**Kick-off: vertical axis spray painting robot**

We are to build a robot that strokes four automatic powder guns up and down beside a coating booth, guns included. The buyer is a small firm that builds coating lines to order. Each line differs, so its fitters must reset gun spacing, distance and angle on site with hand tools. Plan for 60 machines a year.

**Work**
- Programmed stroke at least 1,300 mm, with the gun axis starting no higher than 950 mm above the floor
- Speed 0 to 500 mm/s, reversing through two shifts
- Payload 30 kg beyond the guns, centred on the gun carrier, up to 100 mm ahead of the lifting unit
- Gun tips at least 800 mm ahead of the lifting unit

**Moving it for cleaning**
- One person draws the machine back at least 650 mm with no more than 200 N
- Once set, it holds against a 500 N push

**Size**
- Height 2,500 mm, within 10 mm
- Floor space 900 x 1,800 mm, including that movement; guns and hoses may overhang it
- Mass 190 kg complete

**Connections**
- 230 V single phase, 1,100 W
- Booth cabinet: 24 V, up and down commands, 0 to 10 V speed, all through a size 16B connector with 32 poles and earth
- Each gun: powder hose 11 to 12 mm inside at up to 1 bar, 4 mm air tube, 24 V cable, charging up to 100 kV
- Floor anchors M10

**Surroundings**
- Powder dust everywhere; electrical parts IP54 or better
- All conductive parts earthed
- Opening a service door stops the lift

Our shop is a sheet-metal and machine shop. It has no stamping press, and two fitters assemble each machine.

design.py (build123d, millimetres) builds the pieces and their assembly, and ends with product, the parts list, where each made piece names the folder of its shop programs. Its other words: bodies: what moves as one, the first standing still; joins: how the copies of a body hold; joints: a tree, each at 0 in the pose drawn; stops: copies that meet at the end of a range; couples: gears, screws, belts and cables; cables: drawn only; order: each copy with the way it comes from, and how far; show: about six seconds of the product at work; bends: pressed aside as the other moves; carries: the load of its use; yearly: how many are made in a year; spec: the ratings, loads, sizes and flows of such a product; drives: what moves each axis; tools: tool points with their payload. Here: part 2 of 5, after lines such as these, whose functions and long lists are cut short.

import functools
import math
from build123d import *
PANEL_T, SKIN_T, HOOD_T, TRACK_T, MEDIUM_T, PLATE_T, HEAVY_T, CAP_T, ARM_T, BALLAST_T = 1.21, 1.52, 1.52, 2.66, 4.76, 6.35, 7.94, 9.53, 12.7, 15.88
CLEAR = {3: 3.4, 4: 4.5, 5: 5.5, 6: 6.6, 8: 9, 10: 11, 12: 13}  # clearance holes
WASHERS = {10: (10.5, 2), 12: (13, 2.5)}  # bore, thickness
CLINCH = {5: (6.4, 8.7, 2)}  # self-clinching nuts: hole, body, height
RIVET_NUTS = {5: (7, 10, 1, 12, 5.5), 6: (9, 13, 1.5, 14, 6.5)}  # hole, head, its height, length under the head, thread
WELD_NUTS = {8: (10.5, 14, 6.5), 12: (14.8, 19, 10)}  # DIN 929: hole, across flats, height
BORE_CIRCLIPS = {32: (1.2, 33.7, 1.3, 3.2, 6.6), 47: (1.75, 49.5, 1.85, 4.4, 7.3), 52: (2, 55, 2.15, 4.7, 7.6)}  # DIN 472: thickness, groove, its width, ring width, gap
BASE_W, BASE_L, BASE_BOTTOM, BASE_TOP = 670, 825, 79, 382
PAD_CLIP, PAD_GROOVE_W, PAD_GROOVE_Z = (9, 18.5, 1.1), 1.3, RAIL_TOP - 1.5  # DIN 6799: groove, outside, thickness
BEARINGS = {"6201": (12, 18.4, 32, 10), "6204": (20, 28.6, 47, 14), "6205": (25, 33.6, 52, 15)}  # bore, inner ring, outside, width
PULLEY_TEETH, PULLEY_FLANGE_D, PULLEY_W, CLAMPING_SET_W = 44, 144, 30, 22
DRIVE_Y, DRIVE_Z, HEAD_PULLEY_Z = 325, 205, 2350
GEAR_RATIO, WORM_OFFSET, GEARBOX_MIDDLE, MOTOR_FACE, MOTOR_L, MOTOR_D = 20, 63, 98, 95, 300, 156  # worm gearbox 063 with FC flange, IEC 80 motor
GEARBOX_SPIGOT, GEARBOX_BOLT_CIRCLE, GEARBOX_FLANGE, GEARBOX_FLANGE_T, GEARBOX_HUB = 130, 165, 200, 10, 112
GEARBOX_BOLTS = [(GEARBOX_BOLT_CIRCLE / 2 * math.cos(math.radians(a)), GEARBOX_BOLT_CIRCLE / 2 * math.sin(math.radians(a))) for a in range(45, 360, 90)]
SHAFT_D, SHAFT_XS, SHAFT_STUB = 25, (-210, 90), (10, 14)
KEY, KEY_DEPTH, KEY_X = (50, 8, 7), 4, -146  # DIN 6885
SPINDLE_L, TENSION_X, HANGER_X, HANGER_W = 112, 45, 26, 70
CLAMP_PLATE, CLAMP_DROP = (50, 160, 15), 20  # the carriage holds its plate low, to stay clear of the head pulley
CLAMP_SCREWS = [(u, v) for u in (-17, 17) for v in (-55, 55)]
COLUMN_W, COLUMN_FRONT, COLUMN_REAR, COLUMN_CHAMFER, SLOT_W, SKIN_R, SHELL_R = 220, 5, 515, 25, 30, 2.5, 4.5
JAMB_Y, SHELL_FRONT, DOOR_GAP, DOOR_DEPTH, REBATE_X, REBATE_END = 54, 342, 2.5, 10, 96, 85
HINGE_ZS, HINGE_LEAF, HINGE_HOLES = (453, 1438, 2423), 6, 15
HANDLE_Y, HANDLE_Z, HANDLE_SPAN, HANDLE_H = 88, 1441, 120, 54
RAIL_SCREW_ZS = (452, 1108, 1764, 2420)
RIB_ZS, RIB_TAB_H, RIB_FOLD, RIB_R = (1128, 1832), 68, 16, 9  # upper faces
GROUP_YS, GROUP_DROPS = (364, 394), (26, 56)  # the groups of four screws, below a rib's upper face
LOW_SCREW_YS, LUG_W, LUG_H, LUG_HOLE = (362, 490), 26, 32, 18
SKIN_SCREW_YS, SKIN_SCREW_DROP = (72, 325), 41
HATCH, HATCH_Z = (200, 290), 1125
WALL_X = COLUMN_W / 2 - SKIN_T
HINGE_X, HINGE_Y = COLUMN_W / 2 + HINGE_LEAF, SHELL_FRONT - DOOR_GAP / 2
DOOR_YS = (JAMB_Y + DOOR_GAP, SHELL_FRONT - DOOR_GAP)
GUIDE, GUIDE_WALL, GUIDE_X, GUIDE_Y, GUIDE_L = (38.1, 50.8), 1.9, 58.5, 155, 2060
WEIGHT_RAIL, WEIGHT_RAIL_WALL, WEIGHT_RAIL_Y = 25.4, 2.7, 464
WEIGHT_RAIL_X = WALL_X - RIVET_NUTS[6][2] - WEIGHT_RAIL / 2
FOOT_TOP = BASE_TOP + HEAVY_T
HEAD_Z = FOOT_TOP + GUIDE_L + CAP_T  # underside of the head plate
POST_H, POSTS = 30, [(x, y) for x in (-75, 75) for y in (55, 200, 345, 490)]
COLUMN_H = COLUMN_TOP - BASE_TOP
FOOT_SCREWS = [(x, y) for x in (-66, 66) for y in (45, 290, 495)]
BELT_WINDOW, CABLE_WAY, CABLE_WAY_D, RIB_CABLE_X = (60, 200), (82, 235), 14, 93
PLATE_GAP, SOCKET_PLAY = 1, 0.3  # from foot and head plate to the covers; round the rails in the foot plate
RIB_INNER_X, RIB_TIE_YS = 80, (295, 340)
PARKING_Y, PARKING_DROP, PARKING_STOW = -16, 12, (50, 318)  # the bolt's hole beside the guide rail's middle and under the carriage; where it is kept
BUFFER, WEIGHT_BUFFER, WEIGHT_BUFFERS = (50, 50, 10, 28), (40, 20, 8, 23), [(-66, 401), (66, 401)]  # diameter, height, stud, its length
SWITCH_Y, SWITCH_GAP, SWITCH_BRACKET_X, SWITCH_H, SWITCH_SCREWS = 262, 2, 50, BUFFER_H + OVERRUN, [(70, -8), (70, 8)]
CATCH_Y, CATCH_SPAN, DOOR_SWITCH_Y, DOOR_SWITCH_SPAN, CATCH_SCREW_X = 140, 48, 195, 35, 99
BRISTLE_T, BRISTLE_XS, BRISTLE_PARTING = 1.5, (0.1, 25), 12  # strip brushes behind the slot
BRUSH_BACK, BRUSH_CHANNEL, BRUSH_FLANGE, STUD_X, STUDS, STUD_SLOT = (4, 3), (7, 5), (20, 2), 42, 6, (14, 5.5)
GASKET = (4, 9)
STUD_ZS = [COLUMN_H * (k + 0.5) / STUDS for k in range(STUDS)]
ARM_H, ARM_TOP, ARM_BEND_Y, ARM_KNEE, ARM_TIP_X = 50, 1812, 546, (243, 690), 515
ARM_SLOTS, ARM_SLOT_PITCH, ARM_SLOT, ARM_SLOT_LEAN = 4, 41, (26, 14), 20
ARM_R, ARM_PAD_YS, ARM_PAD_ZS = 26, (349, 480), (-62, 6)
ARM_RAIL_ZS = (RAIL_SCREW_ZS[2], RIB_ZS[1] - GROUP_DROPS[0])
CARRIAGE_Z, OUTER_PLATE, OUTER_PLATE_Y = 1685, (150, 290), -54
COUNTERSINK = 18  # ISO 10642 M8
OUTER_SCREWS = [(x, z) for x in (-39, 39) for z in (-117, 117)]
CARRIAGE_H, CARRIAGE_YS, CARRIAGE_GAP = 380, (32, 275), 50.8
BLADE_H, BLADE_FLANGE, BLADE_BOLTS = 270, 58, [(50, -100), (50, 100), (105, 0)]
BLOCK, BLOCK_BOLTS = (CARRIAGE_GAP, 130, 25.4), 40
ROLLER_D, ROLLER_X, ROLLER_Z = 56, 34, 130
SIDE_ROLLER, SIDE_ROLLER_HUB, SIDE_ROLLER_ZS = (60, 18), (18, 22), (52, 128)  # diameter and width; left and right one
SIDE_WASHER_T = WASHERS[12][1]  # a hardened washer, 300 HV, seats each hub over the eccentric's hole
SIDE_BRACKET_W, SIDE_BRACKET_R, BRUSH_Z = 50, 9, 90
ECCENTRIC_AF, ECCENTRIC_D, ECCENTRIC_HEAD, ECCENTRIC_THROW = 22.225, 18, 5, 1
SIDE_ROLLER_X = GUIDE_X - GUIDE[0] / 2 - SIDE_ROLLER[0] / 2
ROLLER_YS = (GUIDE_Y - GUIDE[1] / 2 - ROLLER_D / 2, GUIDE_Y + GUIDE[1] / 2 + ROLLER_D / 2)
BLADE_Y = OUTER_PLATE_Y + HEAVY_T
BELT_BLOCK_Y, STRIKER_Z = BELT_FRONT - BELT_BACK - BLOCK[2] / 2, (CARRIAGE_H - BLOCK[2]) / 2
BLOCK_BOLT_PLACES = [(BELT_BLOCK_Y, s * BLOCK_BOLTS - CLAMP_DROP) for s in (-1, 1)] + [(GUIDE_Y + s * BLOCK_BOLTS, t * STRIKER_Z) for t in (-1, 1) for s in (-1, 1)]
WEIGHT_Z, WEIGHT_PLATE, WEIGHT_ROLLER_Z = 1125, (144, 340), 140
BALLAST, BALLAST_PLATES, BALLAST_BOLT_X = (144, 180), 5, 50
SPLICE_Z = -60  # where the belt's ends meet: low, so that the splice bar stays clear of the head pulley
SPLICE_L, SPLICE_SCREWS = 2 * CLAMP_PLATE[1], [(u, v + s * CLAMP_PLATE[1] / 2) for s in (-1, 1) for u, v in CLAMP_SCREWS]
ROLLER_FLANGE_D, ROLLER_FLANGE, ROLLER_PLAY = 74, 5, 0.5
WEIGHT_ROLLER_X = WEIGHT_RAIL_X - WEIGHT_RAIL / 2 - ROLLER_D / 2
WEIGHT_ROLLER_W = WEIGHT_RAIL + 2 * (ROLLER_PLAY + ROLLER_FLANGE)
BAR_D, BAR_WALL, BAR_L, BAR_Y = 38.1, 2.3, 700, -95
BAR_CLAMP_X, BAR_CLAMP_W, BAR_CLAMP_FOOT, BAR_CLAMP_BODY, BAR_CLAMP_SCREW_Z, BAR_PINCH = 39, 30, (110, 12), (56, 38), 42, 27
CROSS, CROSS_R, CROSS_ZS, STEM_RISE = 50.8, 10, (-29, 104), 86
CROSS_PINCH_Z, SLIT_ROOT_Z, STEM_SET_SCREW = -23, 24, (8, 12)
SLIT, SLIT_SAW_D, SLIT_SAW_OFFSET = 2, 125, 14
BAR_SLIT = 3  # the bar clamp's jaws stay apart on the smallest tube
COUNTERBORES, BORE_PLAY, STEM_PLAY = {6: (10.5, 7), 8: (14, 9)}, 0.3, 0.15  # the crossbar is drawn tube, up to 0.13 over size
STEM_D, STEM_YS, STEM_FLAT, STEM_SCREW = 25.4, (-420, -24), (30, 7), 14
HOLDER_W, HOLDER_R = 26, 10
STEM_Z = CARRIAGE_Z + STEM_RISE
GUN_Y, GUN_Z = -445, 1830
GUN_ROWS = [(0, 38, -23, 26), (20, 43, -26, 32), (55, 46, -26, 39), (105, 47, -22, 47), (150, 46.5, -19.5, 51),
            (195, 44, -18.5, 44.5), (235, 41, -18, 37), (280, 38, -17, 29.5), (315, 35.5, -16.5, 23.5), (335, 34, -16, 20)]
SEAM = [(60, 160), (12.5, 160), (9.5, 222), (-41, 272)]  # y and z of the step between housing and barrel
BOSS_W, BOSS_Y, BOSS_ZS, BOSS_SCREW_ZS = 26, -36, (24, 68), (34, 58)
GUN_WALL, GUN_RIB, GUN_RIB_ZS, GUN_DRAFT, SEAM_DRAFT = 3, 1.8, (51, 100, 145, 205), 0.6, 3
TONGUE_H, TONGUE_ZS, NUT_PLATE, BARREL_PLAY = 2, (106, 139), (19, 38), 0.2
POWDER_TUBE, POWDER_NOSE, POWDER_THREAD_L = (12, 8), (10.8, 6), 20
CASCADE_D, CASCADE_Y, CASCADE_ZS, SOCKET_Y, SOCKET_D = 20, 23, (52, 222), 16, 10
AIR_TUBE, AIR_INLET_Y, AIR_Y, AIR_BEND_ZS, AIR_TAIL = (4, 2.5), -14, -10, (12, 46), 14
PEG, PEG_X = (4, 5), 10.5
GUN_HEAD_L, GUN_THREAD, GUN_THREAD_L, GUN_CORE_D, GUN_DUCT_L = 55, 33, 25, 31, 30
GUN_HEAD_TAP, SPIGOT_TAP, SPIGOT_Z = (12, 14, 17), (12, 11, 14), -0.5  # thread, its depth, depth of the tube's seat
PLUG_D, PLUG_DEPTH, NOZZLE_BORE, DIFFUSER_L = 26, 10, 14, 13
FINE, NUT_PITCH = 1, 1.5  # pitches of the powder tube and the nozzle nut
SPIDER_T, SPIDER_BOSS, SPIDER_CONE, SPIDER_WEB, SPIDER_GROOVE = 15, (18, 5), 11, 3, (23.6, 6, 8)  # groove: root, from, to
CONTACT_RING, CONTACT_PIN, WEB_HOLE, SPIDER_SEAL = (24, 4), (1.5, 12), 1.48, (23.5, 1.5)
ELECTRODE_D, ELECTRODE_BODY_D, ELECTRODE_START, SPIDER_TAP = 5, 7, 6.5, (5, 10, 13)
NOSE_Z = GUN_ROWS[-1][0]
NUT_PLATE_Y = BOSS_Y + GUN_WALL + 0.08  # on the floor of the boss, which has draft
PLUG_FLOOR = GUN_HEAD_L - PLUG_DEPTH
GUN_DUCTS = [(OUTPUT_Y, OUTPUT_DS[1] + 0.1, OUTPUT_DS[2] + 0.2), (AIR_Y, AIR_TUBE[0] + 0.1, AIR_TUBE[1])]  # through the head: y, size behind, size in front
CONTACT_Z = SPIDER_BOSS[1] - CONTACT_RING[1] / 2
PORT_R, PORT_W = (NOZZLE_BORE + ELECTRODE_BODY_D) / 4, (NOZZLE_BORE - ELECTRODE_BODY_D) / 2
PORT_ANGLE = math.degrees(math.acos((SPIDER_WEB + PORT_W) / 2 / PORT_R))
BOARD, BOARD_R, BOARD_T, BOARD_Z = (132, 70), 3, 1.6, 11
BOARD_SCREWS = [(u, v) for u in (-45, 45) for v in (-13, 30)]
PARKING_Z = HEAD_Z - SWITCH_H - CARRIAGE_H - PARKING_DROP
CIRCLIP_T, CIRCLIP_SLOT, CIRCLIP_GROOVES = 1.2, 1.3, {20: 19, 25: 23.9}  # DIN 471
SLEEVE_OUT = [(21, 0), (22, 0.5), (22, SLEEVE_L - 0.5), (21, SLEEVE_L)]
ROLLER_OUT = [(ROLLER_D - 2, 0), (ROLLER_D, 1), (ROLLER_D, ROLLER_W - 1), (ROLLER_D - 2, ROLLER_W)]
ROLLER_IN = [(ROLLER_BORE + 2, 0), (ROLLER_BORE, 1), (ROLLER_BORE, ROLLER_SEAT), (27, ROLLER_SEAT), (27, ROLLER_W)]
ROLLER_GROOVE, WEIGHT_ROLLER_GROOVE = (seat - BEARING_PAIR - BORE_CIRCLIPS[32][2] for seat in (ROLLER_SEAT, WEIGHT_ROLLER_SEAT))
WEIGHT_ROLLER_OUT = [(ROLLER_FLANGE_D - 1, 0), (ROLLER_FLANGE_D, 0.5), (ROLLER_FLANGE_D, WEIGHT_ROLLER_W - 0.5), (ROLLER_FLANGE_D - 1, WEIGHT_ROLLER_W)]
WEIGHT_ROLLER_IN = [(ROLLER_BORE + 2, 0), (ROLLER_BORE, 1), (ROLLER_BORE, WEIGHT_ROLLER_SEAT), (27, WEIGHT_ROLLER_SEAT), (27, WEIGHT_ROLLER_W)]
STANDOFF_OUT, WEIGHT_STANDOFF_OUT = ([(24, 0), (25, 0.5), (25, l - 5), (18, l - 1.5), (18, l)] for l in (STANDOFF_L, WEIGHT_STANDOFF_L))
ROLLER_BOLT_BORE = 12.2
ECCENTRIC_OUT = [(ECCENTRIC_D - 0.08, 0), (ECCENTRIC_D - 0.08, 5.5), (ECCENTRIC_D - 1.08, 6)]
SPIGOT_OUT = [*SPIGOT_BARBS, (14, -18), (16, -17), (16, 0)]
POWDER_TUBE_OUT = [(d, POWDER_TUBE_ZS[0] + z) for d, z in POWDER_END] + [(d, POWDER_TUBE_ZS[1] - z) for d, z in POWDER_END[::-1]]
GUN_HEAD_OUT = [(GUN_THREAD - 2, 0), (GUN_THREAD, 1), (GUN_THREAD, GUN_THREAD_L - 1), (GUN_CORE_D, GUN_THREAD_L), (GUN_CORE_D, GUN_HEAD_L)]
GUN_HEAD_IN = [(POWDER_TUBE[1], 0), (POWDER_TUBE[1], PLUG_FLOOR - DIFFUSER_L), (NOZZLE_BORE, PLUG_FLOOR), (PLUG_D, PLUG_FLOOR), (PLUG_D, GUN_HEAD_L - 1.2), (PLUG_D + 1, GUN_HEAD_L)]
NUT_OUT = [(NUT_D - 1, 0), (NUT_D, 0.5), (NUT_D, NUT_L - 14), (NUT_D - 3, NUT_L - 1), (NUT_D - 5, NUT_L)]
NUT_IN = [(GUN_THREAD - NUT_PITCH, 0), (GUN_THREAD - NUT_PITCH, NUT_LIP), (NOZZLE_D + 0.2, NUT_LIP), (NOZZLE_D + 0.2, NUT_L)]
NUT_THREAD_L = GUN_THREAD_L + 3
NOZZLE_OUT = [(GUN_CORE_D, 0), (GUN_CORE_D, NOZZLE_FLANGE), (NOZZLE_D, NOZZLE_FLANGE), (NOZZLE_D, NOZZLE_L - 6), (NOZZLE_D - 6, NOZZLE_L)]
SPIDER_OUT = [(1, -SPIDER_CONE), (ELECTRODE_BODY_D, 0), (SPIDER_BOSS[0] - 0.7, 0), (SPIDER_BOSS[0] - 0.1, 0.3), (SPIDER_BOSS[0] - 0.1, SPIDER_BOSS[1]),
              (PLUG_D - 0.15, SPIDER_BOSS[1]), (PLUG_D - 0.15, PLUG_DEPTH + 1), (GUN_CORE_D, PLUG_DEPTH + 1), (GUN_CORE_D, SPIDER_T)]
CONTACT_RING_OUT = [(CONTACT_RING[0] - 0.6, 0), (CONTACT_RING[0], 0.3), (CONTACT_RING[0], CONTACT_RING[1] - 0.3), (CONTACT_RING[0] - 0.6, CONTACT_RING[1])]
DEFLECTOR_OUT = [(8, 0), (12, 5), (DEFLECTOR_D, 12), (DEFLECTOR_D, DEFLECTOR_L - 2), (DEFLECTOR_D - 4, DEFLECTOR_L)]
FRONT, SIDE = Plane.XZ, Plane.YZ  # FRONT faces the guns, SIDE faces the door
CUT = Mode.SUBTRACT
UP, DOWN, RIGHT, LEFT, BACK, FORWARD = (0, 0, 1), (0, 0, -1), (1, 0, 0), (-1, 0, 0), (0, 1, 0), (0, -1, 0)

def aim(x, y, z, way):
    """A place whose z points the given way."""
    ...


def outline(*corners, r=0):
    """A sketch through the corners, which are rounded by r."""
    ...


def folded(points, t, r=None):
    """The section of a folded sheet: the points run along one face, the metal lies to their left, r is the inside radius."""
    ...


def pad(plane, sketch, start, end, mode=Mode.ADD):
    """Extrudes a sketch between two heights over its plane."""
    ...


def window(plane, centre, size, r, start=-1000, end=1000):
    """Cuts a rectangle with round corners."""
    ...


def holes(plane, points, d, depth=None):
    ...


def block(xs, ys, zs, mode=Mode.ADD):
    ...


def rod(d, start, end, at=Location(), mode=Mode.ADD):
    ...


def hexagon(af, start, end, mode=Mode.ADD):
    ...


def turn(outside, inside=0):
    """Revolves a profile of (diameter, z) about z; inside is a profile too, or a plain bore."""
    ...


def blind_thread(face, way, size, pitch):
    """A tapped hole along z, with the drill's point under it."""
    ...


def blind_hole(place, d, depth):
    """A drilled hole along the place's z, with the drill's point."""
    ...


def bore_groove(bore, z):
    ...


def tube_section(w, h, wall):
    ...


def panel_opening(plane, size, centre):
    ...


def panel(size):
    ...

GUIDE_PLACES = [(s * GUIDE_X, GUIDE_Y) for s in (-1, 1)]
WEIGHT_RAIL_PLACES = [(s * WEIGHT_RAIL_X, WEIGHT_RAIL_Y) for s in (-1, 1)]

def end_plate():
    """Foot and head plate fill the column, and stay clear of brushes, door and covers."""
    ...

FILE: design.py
def make_foot_plate():
    with BuildPart() as plate:
        add(end_plate())
        window(Plane.XY, (0, DRIVE_Y), BELT_WINDOW, 8)
        window(Plane.XY, (0, 85), (120, 56), 12)
        window(Plane.XY, (0, 462), (110, 44), 12)
        for s in (-1, 1):  # sockets, which set the gauge of the rails
            window(Plane.XY, (s * GUIDE_X, GUIDE_Y), [size + SOCKET_PLAY for size in GUIDE], 2)
            window(Plane.XY, (s * (WEIGHT_RAIL_X + WEIGHT_RAIL / 2), WEIGHT_RAIL_Y), (2 * WEIGHT_RAIL + SOCKET_PLAY, WEIGHT_RAIL + SOCKET_PLAY), 2)
        holes(Plane.XY, WEIGHT_BUFFERS, WEIGHT_BUFFER[2])
        holes(Plane.XY, FOOT_SCREWS, CLEAR[8])
        holes(Plane.XY, [CABLE_WAY], CABLE_WAY_D)
        holes(Plane.XY, [(x, SWITCH_Y + y) for x, y in SWITCH_SCREWS], 5)
    return plate.part


def make_head_plate():
    with BuildPart() as plate:
        add(end_plate())
        window(Plane.XY, (0, 85), (120, 70), 12)
        window(Plane.XY, (0, 432), (80, 104), 12)
        holes(Plane.XY, GUIDE_PLACES + WEIGHT_RAIL_PLACES, CLEAR[8] + 0.5)
        holes(Plane.XY, [(s * TENSION_X, DRIVE_Y) for s in (-1, 1)], CLEAR[10])
        holes(Plane.XY, POSTS, 6)
        holes(Plane.XY, [(0, 255)], 17.5)  # takes an M16 eye bolt and nut while the machine is lifted
        holes(Plane.XY, [(x, SWITCH_Y + y) for x, y in SWITCH_SCREWS], 5)
    return plate.part


def make_guide_rail():
    """For work on the belt, the parking bolt goes through both rails under the carriage at its upper limit switch, and the tension screws let the counterweight down on its buffers."""
    with BuildPart() as rail:
        pad(Plane.XY, tube_section(*GUIDE, GUIDE_WALL), -HEAVY_T, GUIDE_L)
        holes(SIDE, [(PARKING_Y, PARKING_Z - FOOT_TOP)], CLEAR[10])
    return rail.part


def make_weight_rail():
    with BuildPart() as rail:
        pad(Plane.XY, tube_section(WEIGHT_RAIL, WEIGHT_RAIL, WEIGHT_RAIL_WALL), -HEAVY_T, GUIDE_L)
        holes(SIDE.offset(WEIGHT_RAIL / 2), [(0, z - FOOT_TOP) for z in RAIL_SCREW_ZS + ARM_RAIL_ZS[1:]], RIVET_NUTS[6][0], 2 * WEIGHT_RAIL_WALL)
    return rail.part


def rail_cap(w, h):
    with BuildPart() as cap:
        with BuildSketch():
            RectangleRounded(w - 1, h - 1, 4)
        extrude(amount=CAP_T)
        Hole(8 / 2)
    return cap.part


def make_guide_cap():
    return rail_cap(*GUIDE)


def make_weight_rail_cap():
    return rail_cap(WEIGHT_RAIL, WEIGHT_RAIL)


def make_lug():
    with BuildPart() as lug:
        block((-LUG_W / 2, LUG_W / 2), (0, LUG_H), (-PLATE_T, 0))
        fillet(lug.edges().filter_by(Axis.Z).group_by(Axis.Y)[-1], 4)
        holes(Plane.XY, [(0, LUG_HOLE)], 6)
    return lug.part


def rib(front_x, tab_start):
    """It ties a guide rail to a weight rail; the covers are screwed to its two tabs."""
    inner, butt, tab_end = GUIDE_X + GUIDE[0] / 2, WEIGHT_RAIL_Y - WEIGHT_RAIL / 2, GROUP_YS[1] + 15
    root, nose, neck = WALL_X - RIB_FOLD, front_x - RIB_FOLD, (JAMB_Y + 4, REBATE_END)
    corners = [(70, neck[0]), (nose, neck[0]), (nose, neck[1]), (106, 110), (106, 280), (root, 300), (root, tab_end), (WALL_X - 2, 430), (WALL_X - 2, butt),
               (93, butt), (93, 435), (RIB_INNER_X, tab_end), (RIB_INNER_X, 200), (inner, 190), (inner, 92), (70, neck[1])]
    with BuildPart() as plate:
        pad(Plane.XY, outline(*corners), -PLATE_T, 0)
        for x, (start, end) in ((front_x, neck), (WALL_X, (tab_start, tab_end))):
            pad(FRONT, folded([(x, -RIB_TAB_H), (x, 0), (x - RIB_FOLD, 0)], PLATE_T, RIB_R), -end, -start)
        holes(SIDE, [(SKIN_SCREW_YS[0], -SKIN_SCREW_DROP)] + [(y, -drop) for y in GROUP_YS for drop in GROUP_DROPS], 6)
    return plate.part


def make_rib_tie():
    """Welded between a left and a right rib, and between the two runs of the belt, it holds the gauge of the rails."""
    with BuildPart() as tie:
        block((-RIB_INNER_X, RIB_INNER_X), RIB_TIE_YS, (-PLATE_T, 0))
        holes(Plane.XY, [PARKING_STOW], 10)
    return tie.part


def make_right_rib():
    with BuildPart() as plate:
        add(rib(REBATE_X, GROUP_YS[0] - 15))
        holes(Plane.XY, [(RIB_CABLE_X, CABLE_WAY[1])], CABLE_WAY_D)
        holes(Plane.XY, [(CATCH_SCREW_X, y + s * span / 2) for y, span in ((CATCH_Y, CATCH_SPAN), (DOOR_SWITCH_Y, DOOR_SWITCH_SPAN)) for s in (-1, 1)], 3)
    return plate.part


def make_left_rib():
    with BuildPart() as plate:
        add(mirror(rib(WALL_X, SKIN_SCREW_YS[1] - 15), SIDE, mode=Mode.PRIVATE))
        holes(SIDE, [(SKIN_SCREW_YS[1], -SKIN_SCREW_DROP)], 6)
    return plate.part


# ---------------------------------------------------------------- column covers; z = 0 is the top of the base

SKIN_SCREW_ZS = [FOOT_TOP + LUG_HOLE] + [z - SKIN_SCREW_DROP for z in RIB_ZS] + [HEAD_Z - LUG_HOLE]
GROUP_SCREWS = [(y, z - drop) for z in RIB_ZS for y in GROUP_YS for drop in GROUP_DROPS]
SHELL_SCREWS = [(y, FOOT_TOP + LUG_HOLE) for y in LOW_SCREW_YS] + GROUP_SCREWS
RAIL_SCREWS = [(WEIGHT_RAIL_Y, z) for z in RAIL_SCREW_ZS]
ARM_SCREWS, ARM_RAIL_SCREWS = GROUP_SCREWS[4:], [(WEIGHT_RAIL_Y, z) for z in ARM_RAIL_ZS]
HINGE_SCREW_ZS = [z + s * HINGE_HOLES for z in HINGE_ZS for s in (-1, 1)]
COLUMN_SIDE = Plane((0, 0, -BASE_TOP), x_dir=BACK, z_dir=RIGHT)  # heights on it count from the floor
NOSE = [(SLOT_W / 2, COLUMN_FRONT), (COLUMN_W / 2 - COLUMN_CHAMFER, COLUMN_FRONT), (COLUMN_W / 2, COLUMN_FRONT + COLUMN_CHAMFER)]


def make_right_skin():
    with BuildPart() as skin:
        pad(Plane.XY, folded([*NOSE, (COLUMN_W / 2, JAMB_Y), (REBATE_X + SKIN_T, JAMB_Y), (REBATE_X + SKIN_T, REBATE_END)], SKIN_T, SKIN_R), 0, COLUMN_H)
        holes(FRONT, [(STUD_X, z) for z in STUD_ZS], 5)
        holes(COLUMN_SIDE, [(SKIN_SCREW_YS[0], z) for z in SKIN_SCREW_ZS], 7.5)
    return skin.part


def make_left_skin():
    with BuildPart() as skin:
        pad(Plane.XY, folded([(-COLUMN_W / 2, SHELL_FRONT - 0.5), *[(-x, y) for x, y in NOSE[::-1]]], SKIN_T, SKIN_R), 0, COLUMN_H)
        holes(FRONT, [(-STUD_X, z) for z in STUD_ZS], 5)
        holes(COLUMN_SIDE, [(y, z) for y in SKIN_SCREW_YS for z in SKIN_SCREW_ZS], 7.5)
    return skin.part


def make_rear_shell():
    w = COLUMN_W / 2
    with BuildPart() as shell:
        pad(Plane.XY, folded([(w, SHELL_FRONT), (w, COLUMN_REAR), (-w, COLUMN_REAR), (-w, SHELL_FRONT)], SKIN_T, SHELL_R), 0, COLUMN_H)
        holes(COLUMN_SIDE, SHELL_SCREWS + RAIL_SCREWS, 7.5)
        panel_opening(FRONT, HATCH, (0, HATCH_Z - BASE_TOP))
        holes(COLUMN_SIDE.offset(-w), ARM_RAIL_SCREWS[1:], 7.5, 5)  # under the hose arm
        holes(COLUMN_SIDE.offset(w), [(HINGE_Y + HINGE_HOLES, z) for z in HINGE_SCREW_ZS], CLEAR[5], 5)
    return shell.part


def make_ballast_hatch():
    """Ballast plates are added or taken off through it"""
    return panel(HATCH)


def make_top_cap():
    half = [*NOSE[1:], (COLUMN_W / 2, COLUMN_REAR)]
    with BuildPart() as cap:
        pad(Plane.XY, outline(*half, *[(-x, y) for x, y in half[::-1]], r=SHELL_R + SKIN_T), 0, SKIN_T)
        holes(Plane.XY, POSTS, 7)
    return cap.part


def make_door():
    w = COLUMN_W / 2
    with BuildPart() as door:
        pad(Plane.XY, folded([(w - DOOR_DEPTH, DOOR_YS[0]), (w, DOOR_YS[0]), (w, DOOR_YS[1]), (w - DOOR_DEPTH, DOOR_YS[1])], SKIN_T, SKIN_R), DOOR_GAP, COLUMN_H - DOOR_GAP)
        holes(COLUMN_SIDE, [(HINGE_Y - HINGE_HOLES, z) for z in HINGE_SCREW_ZS], CLINCH[5][0])
        holes(COLUMN_SIDE, [(HANDLE_Y, HANDLE_Z + s * HANDLE_SPAN / 2) for s in (-1, 1)], CLEAR[6])
    return door.part


def make_door_gasket():  # self-adhesive strip of soft polyurethane foam
    with BuildPart() as gasket:
        block((0, GASKET[0]), (0, GASKET[1]), (0, COLUMN_H))
    return gasket.part


def brush_strip(y, mode=Mode.ADD):
    """The bristles and the back that they are crimped in."""
    root, zs = BRISTLE_XS[1] + 1, (-COLUMN_H / 2, COLUMN_H / 2)
    block((BRISTLE_XS[0], root), (y - BRISTLE_T / 2, y + BRISTLE_T / 2), zs, mode=mode)
    block((root, root + BRUSH_BACK[0]), (y - BRUSH_BACK[1] / 2, y + BRUSH_BACK[1] / 2), zs, mode=mode)


def make_slot_brush():
    """The two brushes meet and close the slot; their bristles part round the blades"""
    z, h = CARRIAGE_Z - BASE_TOP - COLUMN_H / 2, BLADE_H / 2
    parting = [(0, z - h - BRISTLE_PARTING), (MEDIUM_T, z - h), (MEDIUM_T, z + h), (0, z + h + BRISTLE_PARTING)]
    with BuildPart() as brush:
        brush_strip(0)
        pad(FRONT, outline(*parting), -BRISTLE_T, BRISTLE_T, CUT)
    return brush.part


def make_brush_holder():
    start, zs = BRISTLE_XS[1] + BRUSH_CHANNEL[0], (-COLUMN_H / 2, COLUMN_H / 2)
    with BuildPart() as holder:
        block((BRISTLE_XS[1], start), (0, BRUSH_CHANNEL[1]), zs)
        block((start, start + BRUSH_FLANGE[0]), (0, BRUSH_FLANGE[1]), zs)
        brush_strip(BRUSH_CHANNEL[1] / 2, CUT)
        with BuildSketch(FRONT):
            with Locations(*[(STUD_X, z - COLUMN_H / 2) for z in STUD_ZS]):
                SlotOverall(*STUD_SLOT, rotation=90)
        extrude(amount=BRUSH_CHANNEL[1], both=True, mode=CUT)
    return holder.part


def make_hose_arm():
    x = -COLUMN_W / 2
    with BuildPart() as arm:
        pad(Plane.XY, folded([(x, ARM_PAD_YS[0]), (x, ARM_BEND_Y), ARM_KNEE, (ARM_TIP_X, ARM_KNEE[1])], ARM_T, ARM_R), -ARM_H, 0)
        block((x - ARM_T, x), ARM_PAD_YS, ARM_PAD_ZS)
        fillet(arm.edges().filter_by(Axis.Y).group_by(Axis.X)[-1], 4)
        fillet([edge for edge in arm.edges().filter_by(Axis.X) if edge.center().Y < ARM_PAD_YS[1] + 1], 2.5)
        holes(SIDE, [(y, z - ARM_TOP) for y, z in ARM_SCREWS + ARM_RAIL_SCREWS], CLEAR[6])
        with BuildSketch(FRONT):  # the hoses are tied here
            with Locations(*[(ARM_TIP_X - ARM_SLOT_PITCH * (k + 1) + 3, -ARM_H / 2) for k in range(ARM_SLOTS)]):
                SlotOverall(*ARM_SLOT, rotation=90 - ARM_SLOT_LEAN)
        extrude(amount=-ARM_KNEE[1] - ARM_T, mode=CUT)
    return arm.part



ROLLER_PLACES = [(y, s * ROLLER_Z) for y in ROLLER_YS for s in (-1, 1)]
SIDE_ROLLER_PLACES = [(s * SIDE_ROLLER_X, z) for s, z in zip((-1, 1), SIDE_ROLLER_ZS)]
SIDE_BRACKET_Z, SIDE_BRACKET_SCREWS = STRIKER_Z - BLOCK[2] / 2, [(u, v) for u, v in CLAMP_SCREWS if v > 0]
WEIGHT_ROLLER_PLACES = [(s * WEIGHT_ROLLER_X, t * WEIGHT_ROLLER_Z) for s in (-1, 1) for t in (-1, 1)]
BAR_CLAMP_SCREWS = [(s * BAR_CLAMP_X, t * BAR_CLAMP_SCREW_Z) for s in (-1, 1) for t in (-1, 1)]


def make_carriage_half():
    (front, rear), h = CARRIAGE_YS, CARRIAGE_H / 2
    with BuildPart() as half:
        pad(SIDE, outline((front, 70 - h), (front + 55, -h), (rear, -h), (rear, h), (front + 55, h), (front, h - 70), r=6), 0, PLATE_T)
        window(SIDE, (GUIDE_Y + 15, 0), (80, 160), 12)
        for s in (-1, 1):  # the side rollers reach through these three
            window(SIDE, (GUIDE_Y + 7, s * SIDE_ROLLER_ZS[1]), (42, 56), 5)
        holes(SIDE, [(y, z + ECCENTRIC_THROW) for y, z in ROLLER_PLACES], ECCENTRIC_D)
        holes(SIDE, BLADE_BOLTS + BLOCK_BOLT_PLACES, CLEAR[10])
        holes(SIDE, [(GUIDE_Y, BRUSH_Z)], CLEAR[8])  # earthing brush
    return half.part


def make_blade():
    """Two of them, back to back, pass through the slot and carry the outer plate."""
    h, tip = BLADE_H / 2, BLADE_BOLTS[2][0] + 20
    with BuildPart() as blade:
        pad(Plane.XY, folded([(0, tip), (0, BLADE_Y), (BLADE_FLANGE, BLADE_Y)], MEDIUM_T), -h, h)
        for s in (-1, 1):
            pad(SIDE, outline((BLADE_BOLTS[0][0] + 10, s * h), (tip, s * 18), (tip, s * h)), 0, MEDIUM_T, CUT)
        window(SIDE, (55, 0), (50, 130), 15)
        holes(SIDE, BLADE_BOLTS, CLEAR[10])
        holes(FRONT, [(x, z) for x, z in OUTER_SCREWS + BAR_CLAMP_SCREWS if x > 0], CLEAR[8] + 0.5)
    return blade.part


def make_outer_plate():
    with BuildPart() as plate:
        with BuildSketch():
            RectangleRounded(*OUTER_PLATE, 6)
        extrude(amount=-HEAVY_T)
        holes(Plane.XY, BAR_CLAMP_SCREWS, CLEAR[8])
        with Locations(*OUTER_SCREWS):
            CounterSinkHole(CLEAR[8] / 2, COUNTERSINK / 2, counter_sink_angle=90)
    return plate.part


def make_carriage_block():
    """It spaces the halves; one holds the belt, two meet the buffers."""
    with BuildPart() as bar:
        Box(*BLOCK)
        holes(SIDE, [(-BLOCK_BOLTS, 0), (BLOCK_BOLTS, 0)], CLEAR[10])
        holes(Plane.XY, CLAMP_SCREWS, 8)
    return bar.part


def make_side_roller_bracket():
    """Screwed to an end block, it holds one roller against the inner face of each guide rail; the origin is the middle of the carriage."""
    face = SIDE_ROLLER_HUB[1] / 2 + SIDE_WASHER_T
    with BuildPart() as bracket:
        pad(SIDE, folded([(BLOCK[1] / 2, SIDE_BRACKET_Z), (face, SIDE_BRACKET_Z), (face, SIDE_ROLLER_ZS[0] - 17)], PLATE_T, SIDE_BRACKET_R), -SIDE_BRACKET_W / 2, SIDE_BRACKET_W / 2)
        holes(FRONT, [(x, z + ECCENTRIC_THROW) for x, z in SIDE_ROLLER_PLACES], ECCENTRIC_D)
        holes(Plane.XY.offset(SIDE_BRACKET_Z), SIDE_BRACKET_SCREWS, CLEAR[8], PLATE_T + 1)
    return bracket.part


def make_blade_sleeve():
    with BuildPart() as sleeve:
        turn(SLEEVE_OUT, CLEAR[10])
    return sleeve.part


def make_roller():
    with BuildPart() as roller:
        turn(ROLLER_OUT, ROLLER_IN)
        bore_groove(32, ROLLER_GROOVE)
    return roller.part


def make_weight_roller():
    with BuildPart() as roller:
        turn(WEIGHT_ROLLER_OUT, WEIGHT_ROLLER_IN)
        bore_groove(32, WEIGHT_ROLLER_GROOVE)
        with BuildSketch(Plane.XY.offset(ROLLER_FLANGE)):
            Circle(ROLLER_FLANGE_D)
            Circle(ROLLER_D / 2, mode=CUT)
        extrude(amount=WEIGHT_ROLLER_W - 2 * ROLLER_FLANGE, mode=CUT)
    return roller.part


def make_standoff():
    with BuildPart() as standoff:
        turn(STANDOFF_OUT, ROLLER_BOLT_BORE)
    return standoff.part


def make_weight_standoff():
    with BuildPart() as standoff:
        turn(WEIGHT_STANDOFF_OUT, ROLLER_BOLT_BORE)
    return standoff.part


def make_eccentric():
    """Turned by a spanner, it sets a roller against its rail."""
    with BuildPart() as eccentric:
        hexagon(ECCENTRIC_AF, -ECCENTRIC_HEAD, 0)
        turn(ECCENTRIC_OUT)
        holes(Plane.XY, [(0, -ECCENTRIC_THROW)], ROLLER_BOLT_BORE)
    return eccentric.part


def make_weight_plate():
    with BuildPart() as plate:
        with BuildSketch(FRONT):
            RectangleRounded(*WEIGHT_PLATE, 6)
            with Locations((0, SPLICE_Z)):  # backs the splice bar
                RectangleRounded(CLAMP_PLATE[0], SPLICE_L, 6)
        extrude(amount=-CAP_T)
        window(FRONT, (0, WEIGHT_PLATE[1] / 2), (PULLEY_W + 14, 120), 10)  # clear of the head pulley
        holes(FRONT, [(x, z + ECCENTRIC_THROW) for x, z in WEIGHT_ROLLER_PLACES], ECCENTRIC_D)
        holes(FRONT, [(u, SPLICE_Z + v) for u, v in SPLICE_SCREWS], 8)
        holes(FRONT, [(-BALLAST_BOLT_X, 0), (BALLAST_BOLT_X, 0)], CLEAR[12])
    return plate.part


def make_ballast_plate():
    with BuildPart() as plate:
        with BuildSketch(FRONT):
            RectangleRounded(*BALLAST, 8)
        extrude(amount=-BALLAST_T)
        holes(FRONT, [(-BALLAST_BOLT_X, 0), (BALLAST_BOLT_X, 0)], CLEAR[12])
    return plate.part


# ---------------------------------------------------------------- gun frame

SLIT_SAW_X = CROSS / 2 + SLIT_SAW_OFFSET
SLIT_SAW_Z = SLIT_ROOT_Z - math.sqrt((SLIT_SAW_D / 2) ** 2 - SLIT_SAW_X**2)  # where the saw's centre stops


def pinch_hole(place, width, d):
    """For a pinch screw across a slit at the place's origin: counterbore and clearance above, thread below."""
    rod(d, -width / 2, 0, place, CUT)
    rod(CLEAR[d], 0, width / 2, place, CUT)
    rod(COUNTERBORES[d][0], width / 2 - COUNTERBORES[d][1], width / 2, place, CUT)


def make_crossbar():
    with BuildPart() as bar:
        rod(BAR_D, -BAR_L / 2, BAR_L / 2)
        Hole(BAR_D / 2 - BAR_WALL)
    return bar.part


def bar_clamp_outline():
    """In y and z about the crossbar: the foot on the outer plate, and the slit body."""
    seat, (foot_h, foot_t), (body_h, reach) = OUTER_PLATE_Y - BAR_Y, BAR_CLAMP_FOOT, BAR_CLAMP_BODY
    half = [(seat, foot_h / 2), (seat - foot_t, foot_h / 2), (seat - foot_t, body_h / 2), (-reach, body_h / 2)]
    with BuildSketch() as sketch:
        Polygon(*half, *[(y, -z) for y, z in half[::-1]], align=None)
        fillet(sketch.vertices().group_by(Axis.X)[0], 4)
        fillet([v for v in sketch.vertices() if abs(v.X - seat + foot_t) < 0.01], 6.5)
    return sketch.sketch


def make_bar_clamp():
    with BuildPart() as clamp:
        pad(SIDE, bar_clamp_outline(), -BAR_CLAMP_W / 2, BAR_CLAMP_W / 2)
        holes(SIDE, [(0, 0)], BAR_D + BORE_PLAY)
        block((-BAR_CLAMP_W, BAR_CLAMP_W), (-BAR_CLAMP_BODY[1], 0), (-BAR_SLIT / 2, BAR_SLIT / 2), CUT)
        pinch_hole(Pos(0, -BAR_PINCH, 0), BAR_CLAMP_BODY[0], 8)
        holes(FRONT, [(0, -BAR_CLAMP_SCREW_Z), (0, BAR_CLAMP_SCREW_Z)], CLEAR[8])
    return clamp.part


def make_cross_clamp():
    """A slit collar grips the crossbar, and a set screw the solid stem."""
    with BuildPart() as clamp:
        with BuildSketch(Plane.XY.offset(CROSS_ZS[0])):
            RectangleRounded(CROSS, CROSS, CROSS_R)
        extrude(amount=CROSS_ZS[1] - CROSS_ZS[0])
        holes(SIDE, [(0, 0)], BAR_D + BORE_PLAY)
        holes(FRONT, [(0, STEM_RISE)], STEM_D + STEM_PLAY)
        with BuildSketch(FRONT):  # the slit is sawn from both sides
            with Locations(*[(s * SLIT_SAW_X, SLIT_SAW_Z - CROSS) for s in (-1, 1)]):
                SlotCenterToCenter(2 * CROSS, SLIT_SAW_D, rotation=90)
        extrude(amount=SLIT / 2, both=True, mode=CUT)
        pinch_hole(aim(0, 0, CROSS_PINCH_Z, BACK), CROSS, 6)
        rod(STEM_SET_SCREW[0], 0, CROSS / 2, aim(0, 0, STEM_RISE, LEFT), CUT)
    return clamp.part


def make_gun_stem():
    """Along y from its front end, where a flat takes the gun holder."""
    with BuildPart() as stem:
        rod(STEM_D, 0, STEM_YS[1] - STEM_YS[0], aim(0, 0, 0, BACK))
        block((-STEM_D, STEM_D), (0, STEM_FLAT[0]), (-STEM_D, -STEM_FLAT[1]), CUT)
        holes(Plane.XY, [(0, STEM_SCREW)], 8)
    return stem.part


def make_gun_holder():
    """It swivels about its screw in the stem; y = 0 is that screw."""
    screw_y, rise = STEM_YS[0] + STEM_SCREW, GUN_Z + BOSS_Y - STEM_Z + STEM_FLAT[1]
    knee = -STEM_SCREW - 6
    with BuildPart() as holder:
        pad(SIDE, folded([(STEM_SCREW, 0), (knee, 0), (knee - rise, rise), (GUN_Y - BOSS_ZS[1] - screw_y, rise)], HEAVY_T, HOLDER_R), -HOLDER_W / 2, HOLDER_W / 2)
        holes(Plane.XY, [(0, 0)], CLEAR[8])
        holes(Plane.XY, [(0, GUN_Y - z - screw_y) for z in BOSS_SCREW_ZS], CLEAR[5])
    return holder.part


# ---------------------------------------------------------------- gun


@functools.cache
def gun_loft(under=0):
    """The gun's body, or what lies that far under its skin."""
    with BuildPart() as body:
        for z, width, low, high in GUN_ROWS:
            with BuildSketch(Plane.XY.offset(z)):
                with Locations((0, (low + high) / 2)):
                    RectangleRounded(width - 2 * under, high - low - 2 * under, 0.44 * width - under)
        loft()
    return body.part


def sideways(corners, half, draft, under=0):
    """A shape in y and z that reaches to both sides of the parting, with draft."""
    with BuildPart() as shape:
        for x in (-half, 0, half):
            with BuildSketch(SIDE.offset(x)):
                add(outline(*corners))
                if x or under:
                    offset(amount=-under - abs(x) * math.tan(math.radians(draft)), kind=Kind.INTERSECTION)
        loft(ruled=True)
    return shape.part


def behind_seam():
    return sideways([(SEAM[0][0], -10), *SEAM, (SEAM[-1][0], -10)], 30, SEAM_DRAFT)


def housing_form(under=0):
    """The housing as a solid, with the boss for its holder."""
    boss = [(-12, BOSS_ZS[0] - 22), (BOSS_Y, BOSS_ZS[0]), (BOSS_Y, BOSS_ZS[1]), (-12, BOSS_ZS[1] + 14)]
    with BuildPart() as form:
        add(gun_loft(under))
        add(sideways(boss, BOSS_W / 2 - under, GUN_DRAFT, under))
        add(sideways([(-60, 0), (60, 0), (60, NOSE_Z), (-60, NOSE_Z)], 30, GUN_DRAFT, under), mode=Mode.INTERSECT)
        if not under:
            add(behind_seam(), mode=Mode.INTERSECT)
    return form.part


def rib_wedges(zs, mode):
    root_x = 22
    half = [(-root_x, GUN_RIB / 2), (0, GUN_RIB / 2 - root_x * math.tan(math.radians(GUN_DRAFT))), (root_x, GUN_RIB / 2)]
    with BuildSketch() as sections:
        with Locations(*[(0, z) for z in zs]):
            Polygon(*half, *[(x, -t) for x, t in half[::-1]], align=None)
    pad(FRONT, sections.sketch, -60, 60, mode)


@functools.cache
def housing():
    """Its ribs cradle cascade, powder tube and air tube; the foremost reaches into the barrel and locates it."""
    notch = [(y, z) for y, zs in ((BOSS_Y + GUN_WALL, BOSS_SCREW_ZS[::-1]), (NUT_PLATE_Y + MEDIUM_T + 0.4, BOSS_SCREW_ZS)) for z in zs]
    with BuildPart() as hollow:
        add(housing_form(GUN_WALL))
        rib_wedges(GUN_RIB_ZS, CUT)
    with BuildPart() as front_rib:
        add(gun_loft(GUN_WALL + BARREL_PLAY))
        rib_wedges(GUN_RIB_ZS[-1:], Mode.INTERSECT)
    with BuildPart() as shell:
        add(housing_form())
        add(hollow.part, mode=CUT)
        add(front_rib.part)
        rod(POWDER_TUBE[0] + 0.4, -1, GUN_RIB_ZS[-1] + GUN_RIB, mode=CUT)
        rod(CASCADE_D + 0.4, *CASCADE_ZS, Pos(0, CASCADE_Y), CUT)
        rod(SOCKET_D + 0.2, -1, CASCADE_ZS[0], Pos(0, SOCKET_Y), CUT)
        rod(AIR_TUBE[0] + 0.2, -1, AIR_BEND_ZS[0], Pos(0, AIR_INLET_Y), CUT)
        rod(AIR_TUBE[0] + 0.4, AIR_BEND_ZS[1], GUN_RIB_ZS[-1] + GUN_RIB, Pos(0, AIR_Y), CUT)
        add(sideways(notch, BOSS_W / 2 - GUN_WALL, GUN_DRAFT), mode=CUT)  # for the nut plate
        holes(FRONT.offset(-BOSS_Y), [(0, z) for z in BOSS_SCREW_ZS], CLEAR[5], GUN_WALL + 1)
    return shell.part


def housing_half(side):
    """One of two moulded shells; a tongue on the right one enters a rebate in the left."""
    play = 0 if side > 0 else 0.1
    with BuildPart() as tongue:
        add(gun_loft(GUN_WALL / 2 + 0.05 - play))
        block((-TONGUE_H - play, 0), (-60, 60), (TONGUE_ZS[0] - play, TONGUE_ZS[1] + play), Mode.INTERSECT)
        add(gun_loft(GUN_WALL + play), mode=CUT)
    with BuildPart() as shell:
        add(housing())
        split(bisect_by=SIDE, keep=Keep.TOP if side > 0 else Keep.BOTTOM)
        add(tongue.part, mode=Mode.ADD if side > 0 else CUT)
    return shell.part


def make_left_gun_shell():
    return housing_half(-1)


def make_right_gun_shell():
    return housing_half(1)


def make_gun_nut_plate():
    with BuildPart() as plate:
        with BuildSketch():
            RectangleRounded(*NUT_PLATE, 2)
        extrude(amount=MEDIUM_T)
        holes(Plane.XY, [(0, z - sum(BOSS_ZS) / 2) for z in BOSS_SCREW_ZS], 5)
    return plate.part


def barrel_pegs():
    """They clock the head, and key it against the torque of the nozzle nut"""
    d, length = PEG
    with BuildPart() as pegs:
        with Locations(*[(s * PEG_X, 0, NOSE_Z + length / 2) for s in (-1, 1)]):
            Cone(d / 2, d / 2 - length * math.tan(math.radians(SEAM_DRAFT)), length)
    return pegs.part

def make_gun_barrel():
    with BuildPart() as hollow:
        add(gun_loft(GUN_WALL))
        split(bisect_by=Plane.XY.offset(NOSE_Z - GUN_WALL), keep=Keep.BOTTOM)
    with BuildPart() as barrel:
        add(gun_loft())
        add(behind_seam(), mode=CUT)
        add(hollow.part, mode=CUT)
        holes(Plane.XY.offset(NOSE_Z), [(0, 0)], POWDER_TUBE[0] + 0.4, GUN_WALL)
        for y, d, _ in GUN_DUCTS:
            holes(Plane.XY.offset(NOSE_Z), [(0, y)], d + 0.1, GUN_WALL)
        add(barrel_pegs())
    return barrel.part


def make_powder_tube():
    """Its plain ends bottom in head and spigot, so the bore runs on without a pocket"""
    with BuildPart() as tube:
        turn(POWDER_TUBE_OUT, POWDER_TUBE[1])
    return tube.part


def tube_seat(way, size):
    """A tapped hole from z = 0, with a flat floor for the end of the powder tube."""
    d, threaded, depth = size
    rod(d, 0, way * threaded, mode=CUT)
    rod(d - FINE, 0, way * depth, mode=CUT)


def make_hose_spigot():
    with BuildPart() as spigot:
        turn(SPIGOT_OUT, POWDER_TUBE[1])
        tube_seat(-1, SPIGOT_TAP)
    return spigot.part


def make_gun_head():
    """Cemented to the barrel. High voltage and rinsing air run in its wall, and end in the socket for the spider"""
    with BuildPart() as head:
        turn(GUN_HEAD_OUT, GUN_HEAD_IN)
        tube_seat(1, GUN_HEAD_TAP)
        for y, behind, in_front in GUN_DUCTS:
            blind_hole(Pos(0, y), behind, GUN_DUCT_L)
            rod(in_front, GUN_DUCT_L, PLUG_FLOOR, Pos(0, y), CUT)
        for s in (-1, 1):
            blind_hole(Pos(s * PEG_X, 0), PEG[0] + 0.2, PEG[1] + 1)
    return head.part


def spider_port():
    """One of the two ways for the powder, between the webs that carry the hub."""
    with BuildSketch() as port:
        with BuildLine(mode=Mode.PRIVATE):
            middle = CenterArc((0, 0), PORT_R, -PORT_ANGLE, 2 * PORT_ANGLE)
        SlotArc(middle, PORT_W)
    return port.sketch


def make_spider():
    """The electrode's holder plugs into the head at any turn. Its hub points into the flow; one web holds the contact pin, the other leads the rinsing air"""
    with BuildPart() as spider:
        turn(SPIDER_OUT)
        root, start, end = SPIDER_GROOVE
        rod(PLUG_D, start, end, mode=CUT)
        rod(root, start, end)
        blind_thread(SPIDER_T, -1, SPIDER_TAP, 0.8)
        for angle in (0, 180):
            pad(Plane.XY, Rot(0, 0, angle) * spider_port(), 0, SPIDER_T, CUT)
        holes(FRONT, [(0, CONTACT_Z)], WEB_HOLE)
    return spider.part


def make_contact_ring():
    """The cascade's sprung contact bears on it, outside the powder way"""
    with BuildPart() as ring:
        turn(CONTACT_RING_OUT, SPIDER_BOSS[0])
        holes(FRONT, [(0, CONTACT_RING[1] / 2)], CONTACT_PIN[0])
    return ring.part


def make_nozzle():
    with BuildPart() as nozzle:
        turn(NOZZLE_OUT, NOZZLE_BORE)
    return nozzle.part


def make_nozzle_nut():
    with BuildPart() as nut:
        turn(NUT_OUT, NUT_IN)
        rod(GUN_THREAD, 0, NUT_THREAD_L, mode=CUT)
    return nut.part


def make_deflector():
    with BuildPart() as deflector:
        turn(DEFLECTOR_OUT, ELECTRODE_D)
    return deflector.part


def make_interface_board():
    with BuildPart() as board:
        with BuildSketch():
            RectangleRounded(*BOARD, BOARD_R)
        extrude(amount=BOARD_T)
        holes(Plane.XY, BOARD_SCREWS, 3.2)
    return board.part


# ---------------------------------------------------------------- standard parts

KEY_AF = {3: 2, 4: 2.5, 5: 3, 6: 4, 8: 5, 10: 6, 12: 8}
CAP_HEAD = {3: (5.5, 2.5), 4: (7, 3), 5: (8.5, 4), 6: (10, 5), 8: (13, 6), 10: (16, 8), 12: (18, 10)}  # diameter, key
BUTTON_HEAD = {3: (5.7, 1.65), 4: (7.6, 2.2), 5: (9.5, 2.75), 6: (10.5, 3.3), 8: (14, 4.4), 10: (17.5, 5.5)}  # diameter, height
SPANNER = {5: 8, 6: 10, 8: 13, 10: 16, 12: 18}
HEX_HEAD = {6: 4, 8: 5.3, 10: 6.4, 12: 7.5}
NUT_HEIGHT = {5: 4.7, 6: 5.2, 8: 6.8, 10: 8.4, 12: 10.8}


@functools.cache
def make_fastener(name):
    """A screw, nut, washer or stud by its standard and size, such as ISO4762 M8x25."""
    kind, size = name.split()
    d, length = (int(v) for v in (size[1:] + "x0").split("x")[:2])
    tip = min(0.6, 0.12 * d)
    shank = [(d - 2 * tip, -length), (d, tip - length), (d, 0)]
    with BuildPart() as part:
        if kind == "ISO4762":
            head, key = CAP_HEAD[d]
            turn(shank + [(head, 0), (head, 0.9 * d), (0.9 * head, d)])
            hexagon(key, 0.45 * d, d, CUT)
        elif kind == "ISO7380":
            head, h = BUTTON_HEAD[d]
            turn(shank + [(head, 0), (head, 0.15 * h), (0.9 * head, 0.42 * h), (0.68 * head, 0.78 * h), (0.42 * head, h)])
            hexagon(KEY_AF[d], 0.4 * h, h, CUT)
        elif kind == "ISO10642":
            turn(shank[:2] + [(d, -0.62 * d), (2.24 * d, 0)])
            hexagon(KEY_AF[d], -0.44 * d, 0, CUT)
        elif kind == "ISO4017":
            turn(shank)
            hexagon(SPANNER[d], 0, HEX_HEAD[d])
        elif kind == "ISO4026":
            turn([(d - 2, -length), (d, 1 - length), (d, 0)])
            hexagon(d / 2, -length / 2, 0, CUT)
        elif kind in ("ISO4032", "ISO4035", "ISO7040"):
            hexagon(SPANNER[d], 0, d / 2 if kind == "ISO4035" else NUT_HEIGHT[d])
            if kind == "ISO7040":
                rod(0.9 * SPANNER[d], NUT_HEIGHT[d], NUT_HEIGHT[d] + 0.3 * d)
            Hole(d / 2)
        elif kind == "ISO7089":
            turn([(2 * d, 0), (2 * d, WASHERS[d][1])], WASHERS[d][0])
        elif kind == "CLINCH":
            hole, body, h = CLINCH[d]
            turn([(hole, -0.9), (hole, 0), (body, 0), (body, h)], d)
        elif kind == "STUD":
            turn([(d, 0), (d, length - tip), (d - 2 * tip, length)])
    return part.part


def make_inner_ring(number):
    bore, rim, _, width = BEARINGS[number]
    with BuildPart() as ring:
        turn([(rim, 0), (rim, width)], [(bore + 0.6, 0), (bore, 0.3), (bore, width - 0.3), (bore + 0.6, width)])
    return ring.part


def make_outer_ring(number):
    _, rim, outside, width = BEARINGS[number]
    with BuildPart() as ring:
        turn([(outside - 0.6, 0), (outside, 0.3), (outside, width - 0.3), (outside - 0.6, width)], rim + 0.6)
    return ring.part


def make_shaft_circlip(d):  # DIN 471
    groove = CIRCLIP_GROOVES[d]
    with BuildPart() as ring:
        with BuildSketch():
            with Locations((0, 0.5)):
                Circle(groove / 2 + 2.2)
            with Locations((0, -groove / 2 - 1)):
                RectangleRounded(12, 4.5, 1)
            Circle(groove / 2, mode=CUT)
            Rectangle(4, d, align=(Align.CENTER, Align.MAX), mode=CUT)
        extrude(amount=CIRCLIP_T)
    return ring.part


def make_pad_clip():
    """It keeps the pad on the lock rod, which turns in it."""
    groove, outside, t = PAD_CLIP
    with BuildPart() as clip:
        with BuildSketch():
            Circle(outside / 2)
            Circle(groove / 2, mode=CUT)
            Rectangle(outside, 0.85 * groove, align=(Align.MIN, Align.CENTER), mode=CUT)
        extrude(amount=t)
    return clip.part


def make_bore_circlip(bore):  # DIN 472
    t, groove, _, width, gap = BORE_CIRCLIPS[bore]
    with BuildPart() as ring:
        with BuildSketch():
            Circle(groove / 2)
            with Locations((0, -0.2 * width)):
                Circle(groove / 2 - 0.8 * width, mode=CUT)
            Rectangle(gap, groove, align=(Align.CENTER, Align.MAX), mode=CUT)
        extrude(amount=t)
    return ring.part


def make_rivet_nut(d):
    """Drawn as it is sold; the tool then folds its neck to a collar behind the wall"""
    hole, head, head_h, length, threaded = RIVET_NUTS[d]
    with BuildPart() as nut:
        turn([(hole - 0.9, -length), (hole - 0.1, 0.4 - length), (hole - 0.1, 0), (head, 0), (head, head_h)],
             [(d, -length), (d, threaded - length), (0.8 * hole, threaded - length), (0.8 * hole, head_h)])
    return nut.part


def make_weld_nut(d):  # DIN 929
    hole, af, height = WELD_NUTS[d]
    with BuildPart() as nut:
        hexagon(af, 0, height)
        rod(hole - 0.1, -1, 0)
        Hole(d / 2)
    return nut.part


def make_earth_stud():  # ISO 13918 PT
    with BuildPart() as stud:
        turn([(7.5, 0), (7.5, 1), (6, 1), (6, 15.4), (4.8, 16)])
    return stud.part


def make_key():
    with BuildPart() as key:
        with BuildSketch():
            SlotOverall(*KEY[:2])
        extrude(amount=KEY[2])
    return key.part


# ---------------------------------------------------------------- bought drive parts

WORM_AT = aim(-GEARBOX_MIDDLE, 0, WORM_OFFSET, BACK)  # the gearmotor's origin is the middle of its output flange
OUTPUT_AT = aim(0, 0, 0, LEFT)
MOTOR_END = MOTOR_FACE + MOTOR_L
BRAKE_FACE = MOTOR_END - 105
TERMINAL_X, TERMINAL_END, TERMINAL_GLANDS = -103, MOTOR_FACE + 172, (-20, 20)  # about the motor's axis


def make_gearbox_case():
    with BuildPart() as case:
        rod(GEARBOX_FLANGE, 0, GEARBOX_FLANGE_T, OUTPUT_AT)
        rod(GEARBOX_SPIGOT, -5, 0, OUTPUT_AT)
        rod(110, GEARBOX_FLANGE_T, GEARBOX_MIDDLE + 53, OUTPUT_AT)
        with BuildSketch(SIDE.offset(-GEARBOX_MIDDLE)):
            with Locations((0, 15)):
                RectangleRounded(144, 174, 22)
        extrude(amount=46, both=True)
        rod(76, -78, MOTOR_FACE - 8, WORM_AT)
        rod(120, MOTOR_FACE - 8, MOTOR_FACE, WORM_AT)
        rod(112, GEARBOX_MIDDLE - 28, GEARBOX_MIDDLE + 28, OUTPUT_AT, CUT)  # oil room
        rod(40.2, -5, 2 * GEARBOX_MIDDLE, OUTPUT_AT, CUT)
        rod(38, -45, 45, WORM_AT, CUT)
        rod(25.2, -70, MOTOR_FACE, WORM_AT, CUT)
        holes(SIDE, GEARBOX_BOLTS, CLEAR[10], GEARBOX_FLANGE_T)
    return case.part


def make_worm_wheel():
    with BuildPart() as wheel:
        rod(40, GEARBOX_MIDDLE - GEARBOX_HUB / 2, GEARBOX_MIDDLE + GEARBOX_HUB / 2, OUTPUT_AT)
        rod(95, GEARBOX_MIDDLE - 14, GEARBOX_MIDDLE + 14, OUTPUT_AT)
        holes(SIDE, [(0, 0)], SHAFT_D, 2 * GEARBOX_MIDDLE)
        block((0, -2 * GEARBOX_MIDDLE), (0, SHAFT_D / 2 + 3.3), (-KEY[1] / 2, KEY[1] / 2), CUT)
    return wheel.part


def make_worm():
    with BuildPart() as worm:
        rod(25, -68, MOTOR_FACE, WORM_AT)
        rod(30, -30, 30, WORM_AT)
    return worm.part


def make_motor_stator():
    with BuildPart() as stator:
        with BuildSketch(Plane(WORM_AT).offset(MOTOR_FACE + 42)):
            Circle(0.44 * MOTOR_D)
            with PolarLocations(0.45 * MOTOR_D, 24):
                Rectangle(0.095 * MOTOR_D, 3)
        extrude(amount=BRAKE_FACE - MOTOR_FACE - 42)
        rod(120, MOTOR_FACE, MOTOR_FACE + 24, WORM_AT)
        rod(0.96 * MOTOR_D, MOTOR_FACE + 24, MOTOR_FACE + 42, WORM_AT)
        x = TERMINAL_X - GEARBOX_MIDDLE
        block((x - 21, x + 55), (TERMINAL_END - 118, TERMINAL_END - 20), (WORM_OFFSET - 49, WORM_OFFSET + 49))  # terminal box
        for z in TERMINAL_GLANDS:
            rod(20, -20, 0, aim(x, TERMINAL_END, WORM_OFFSET + z, BACK))
        rod(80.6, MOTOR_FACE + 45, BRAKE_FACE - 25, WORM_AT, CUT)
        rod(19.2, MOTOR_FACE, BRAKE_FACE, WORM_AT, CUT)
    return stator.part


def make_motor_rotor():
    with BuildPart() as rotor:
        rod(19, MOTOR_FACE, MOTOR_END - 12, WORM_AT)
        rod(80, MOTOR_FACE + 55, BRAKE_FACE - 35, WORM_AT)
        rod(76, BRAKE_FACE + 0.2, BRAKE_FACE + 7, WORM_AT)  # brake disc
        with BuildSketch(Plane(WORM_AT).offset(MOTOR_END - 40)):  # fan
            Circle(16)
            with PolarLocations(36, 7):
                Rectangle(48, 3)
        extrude(amount=24)
    return rotor.part
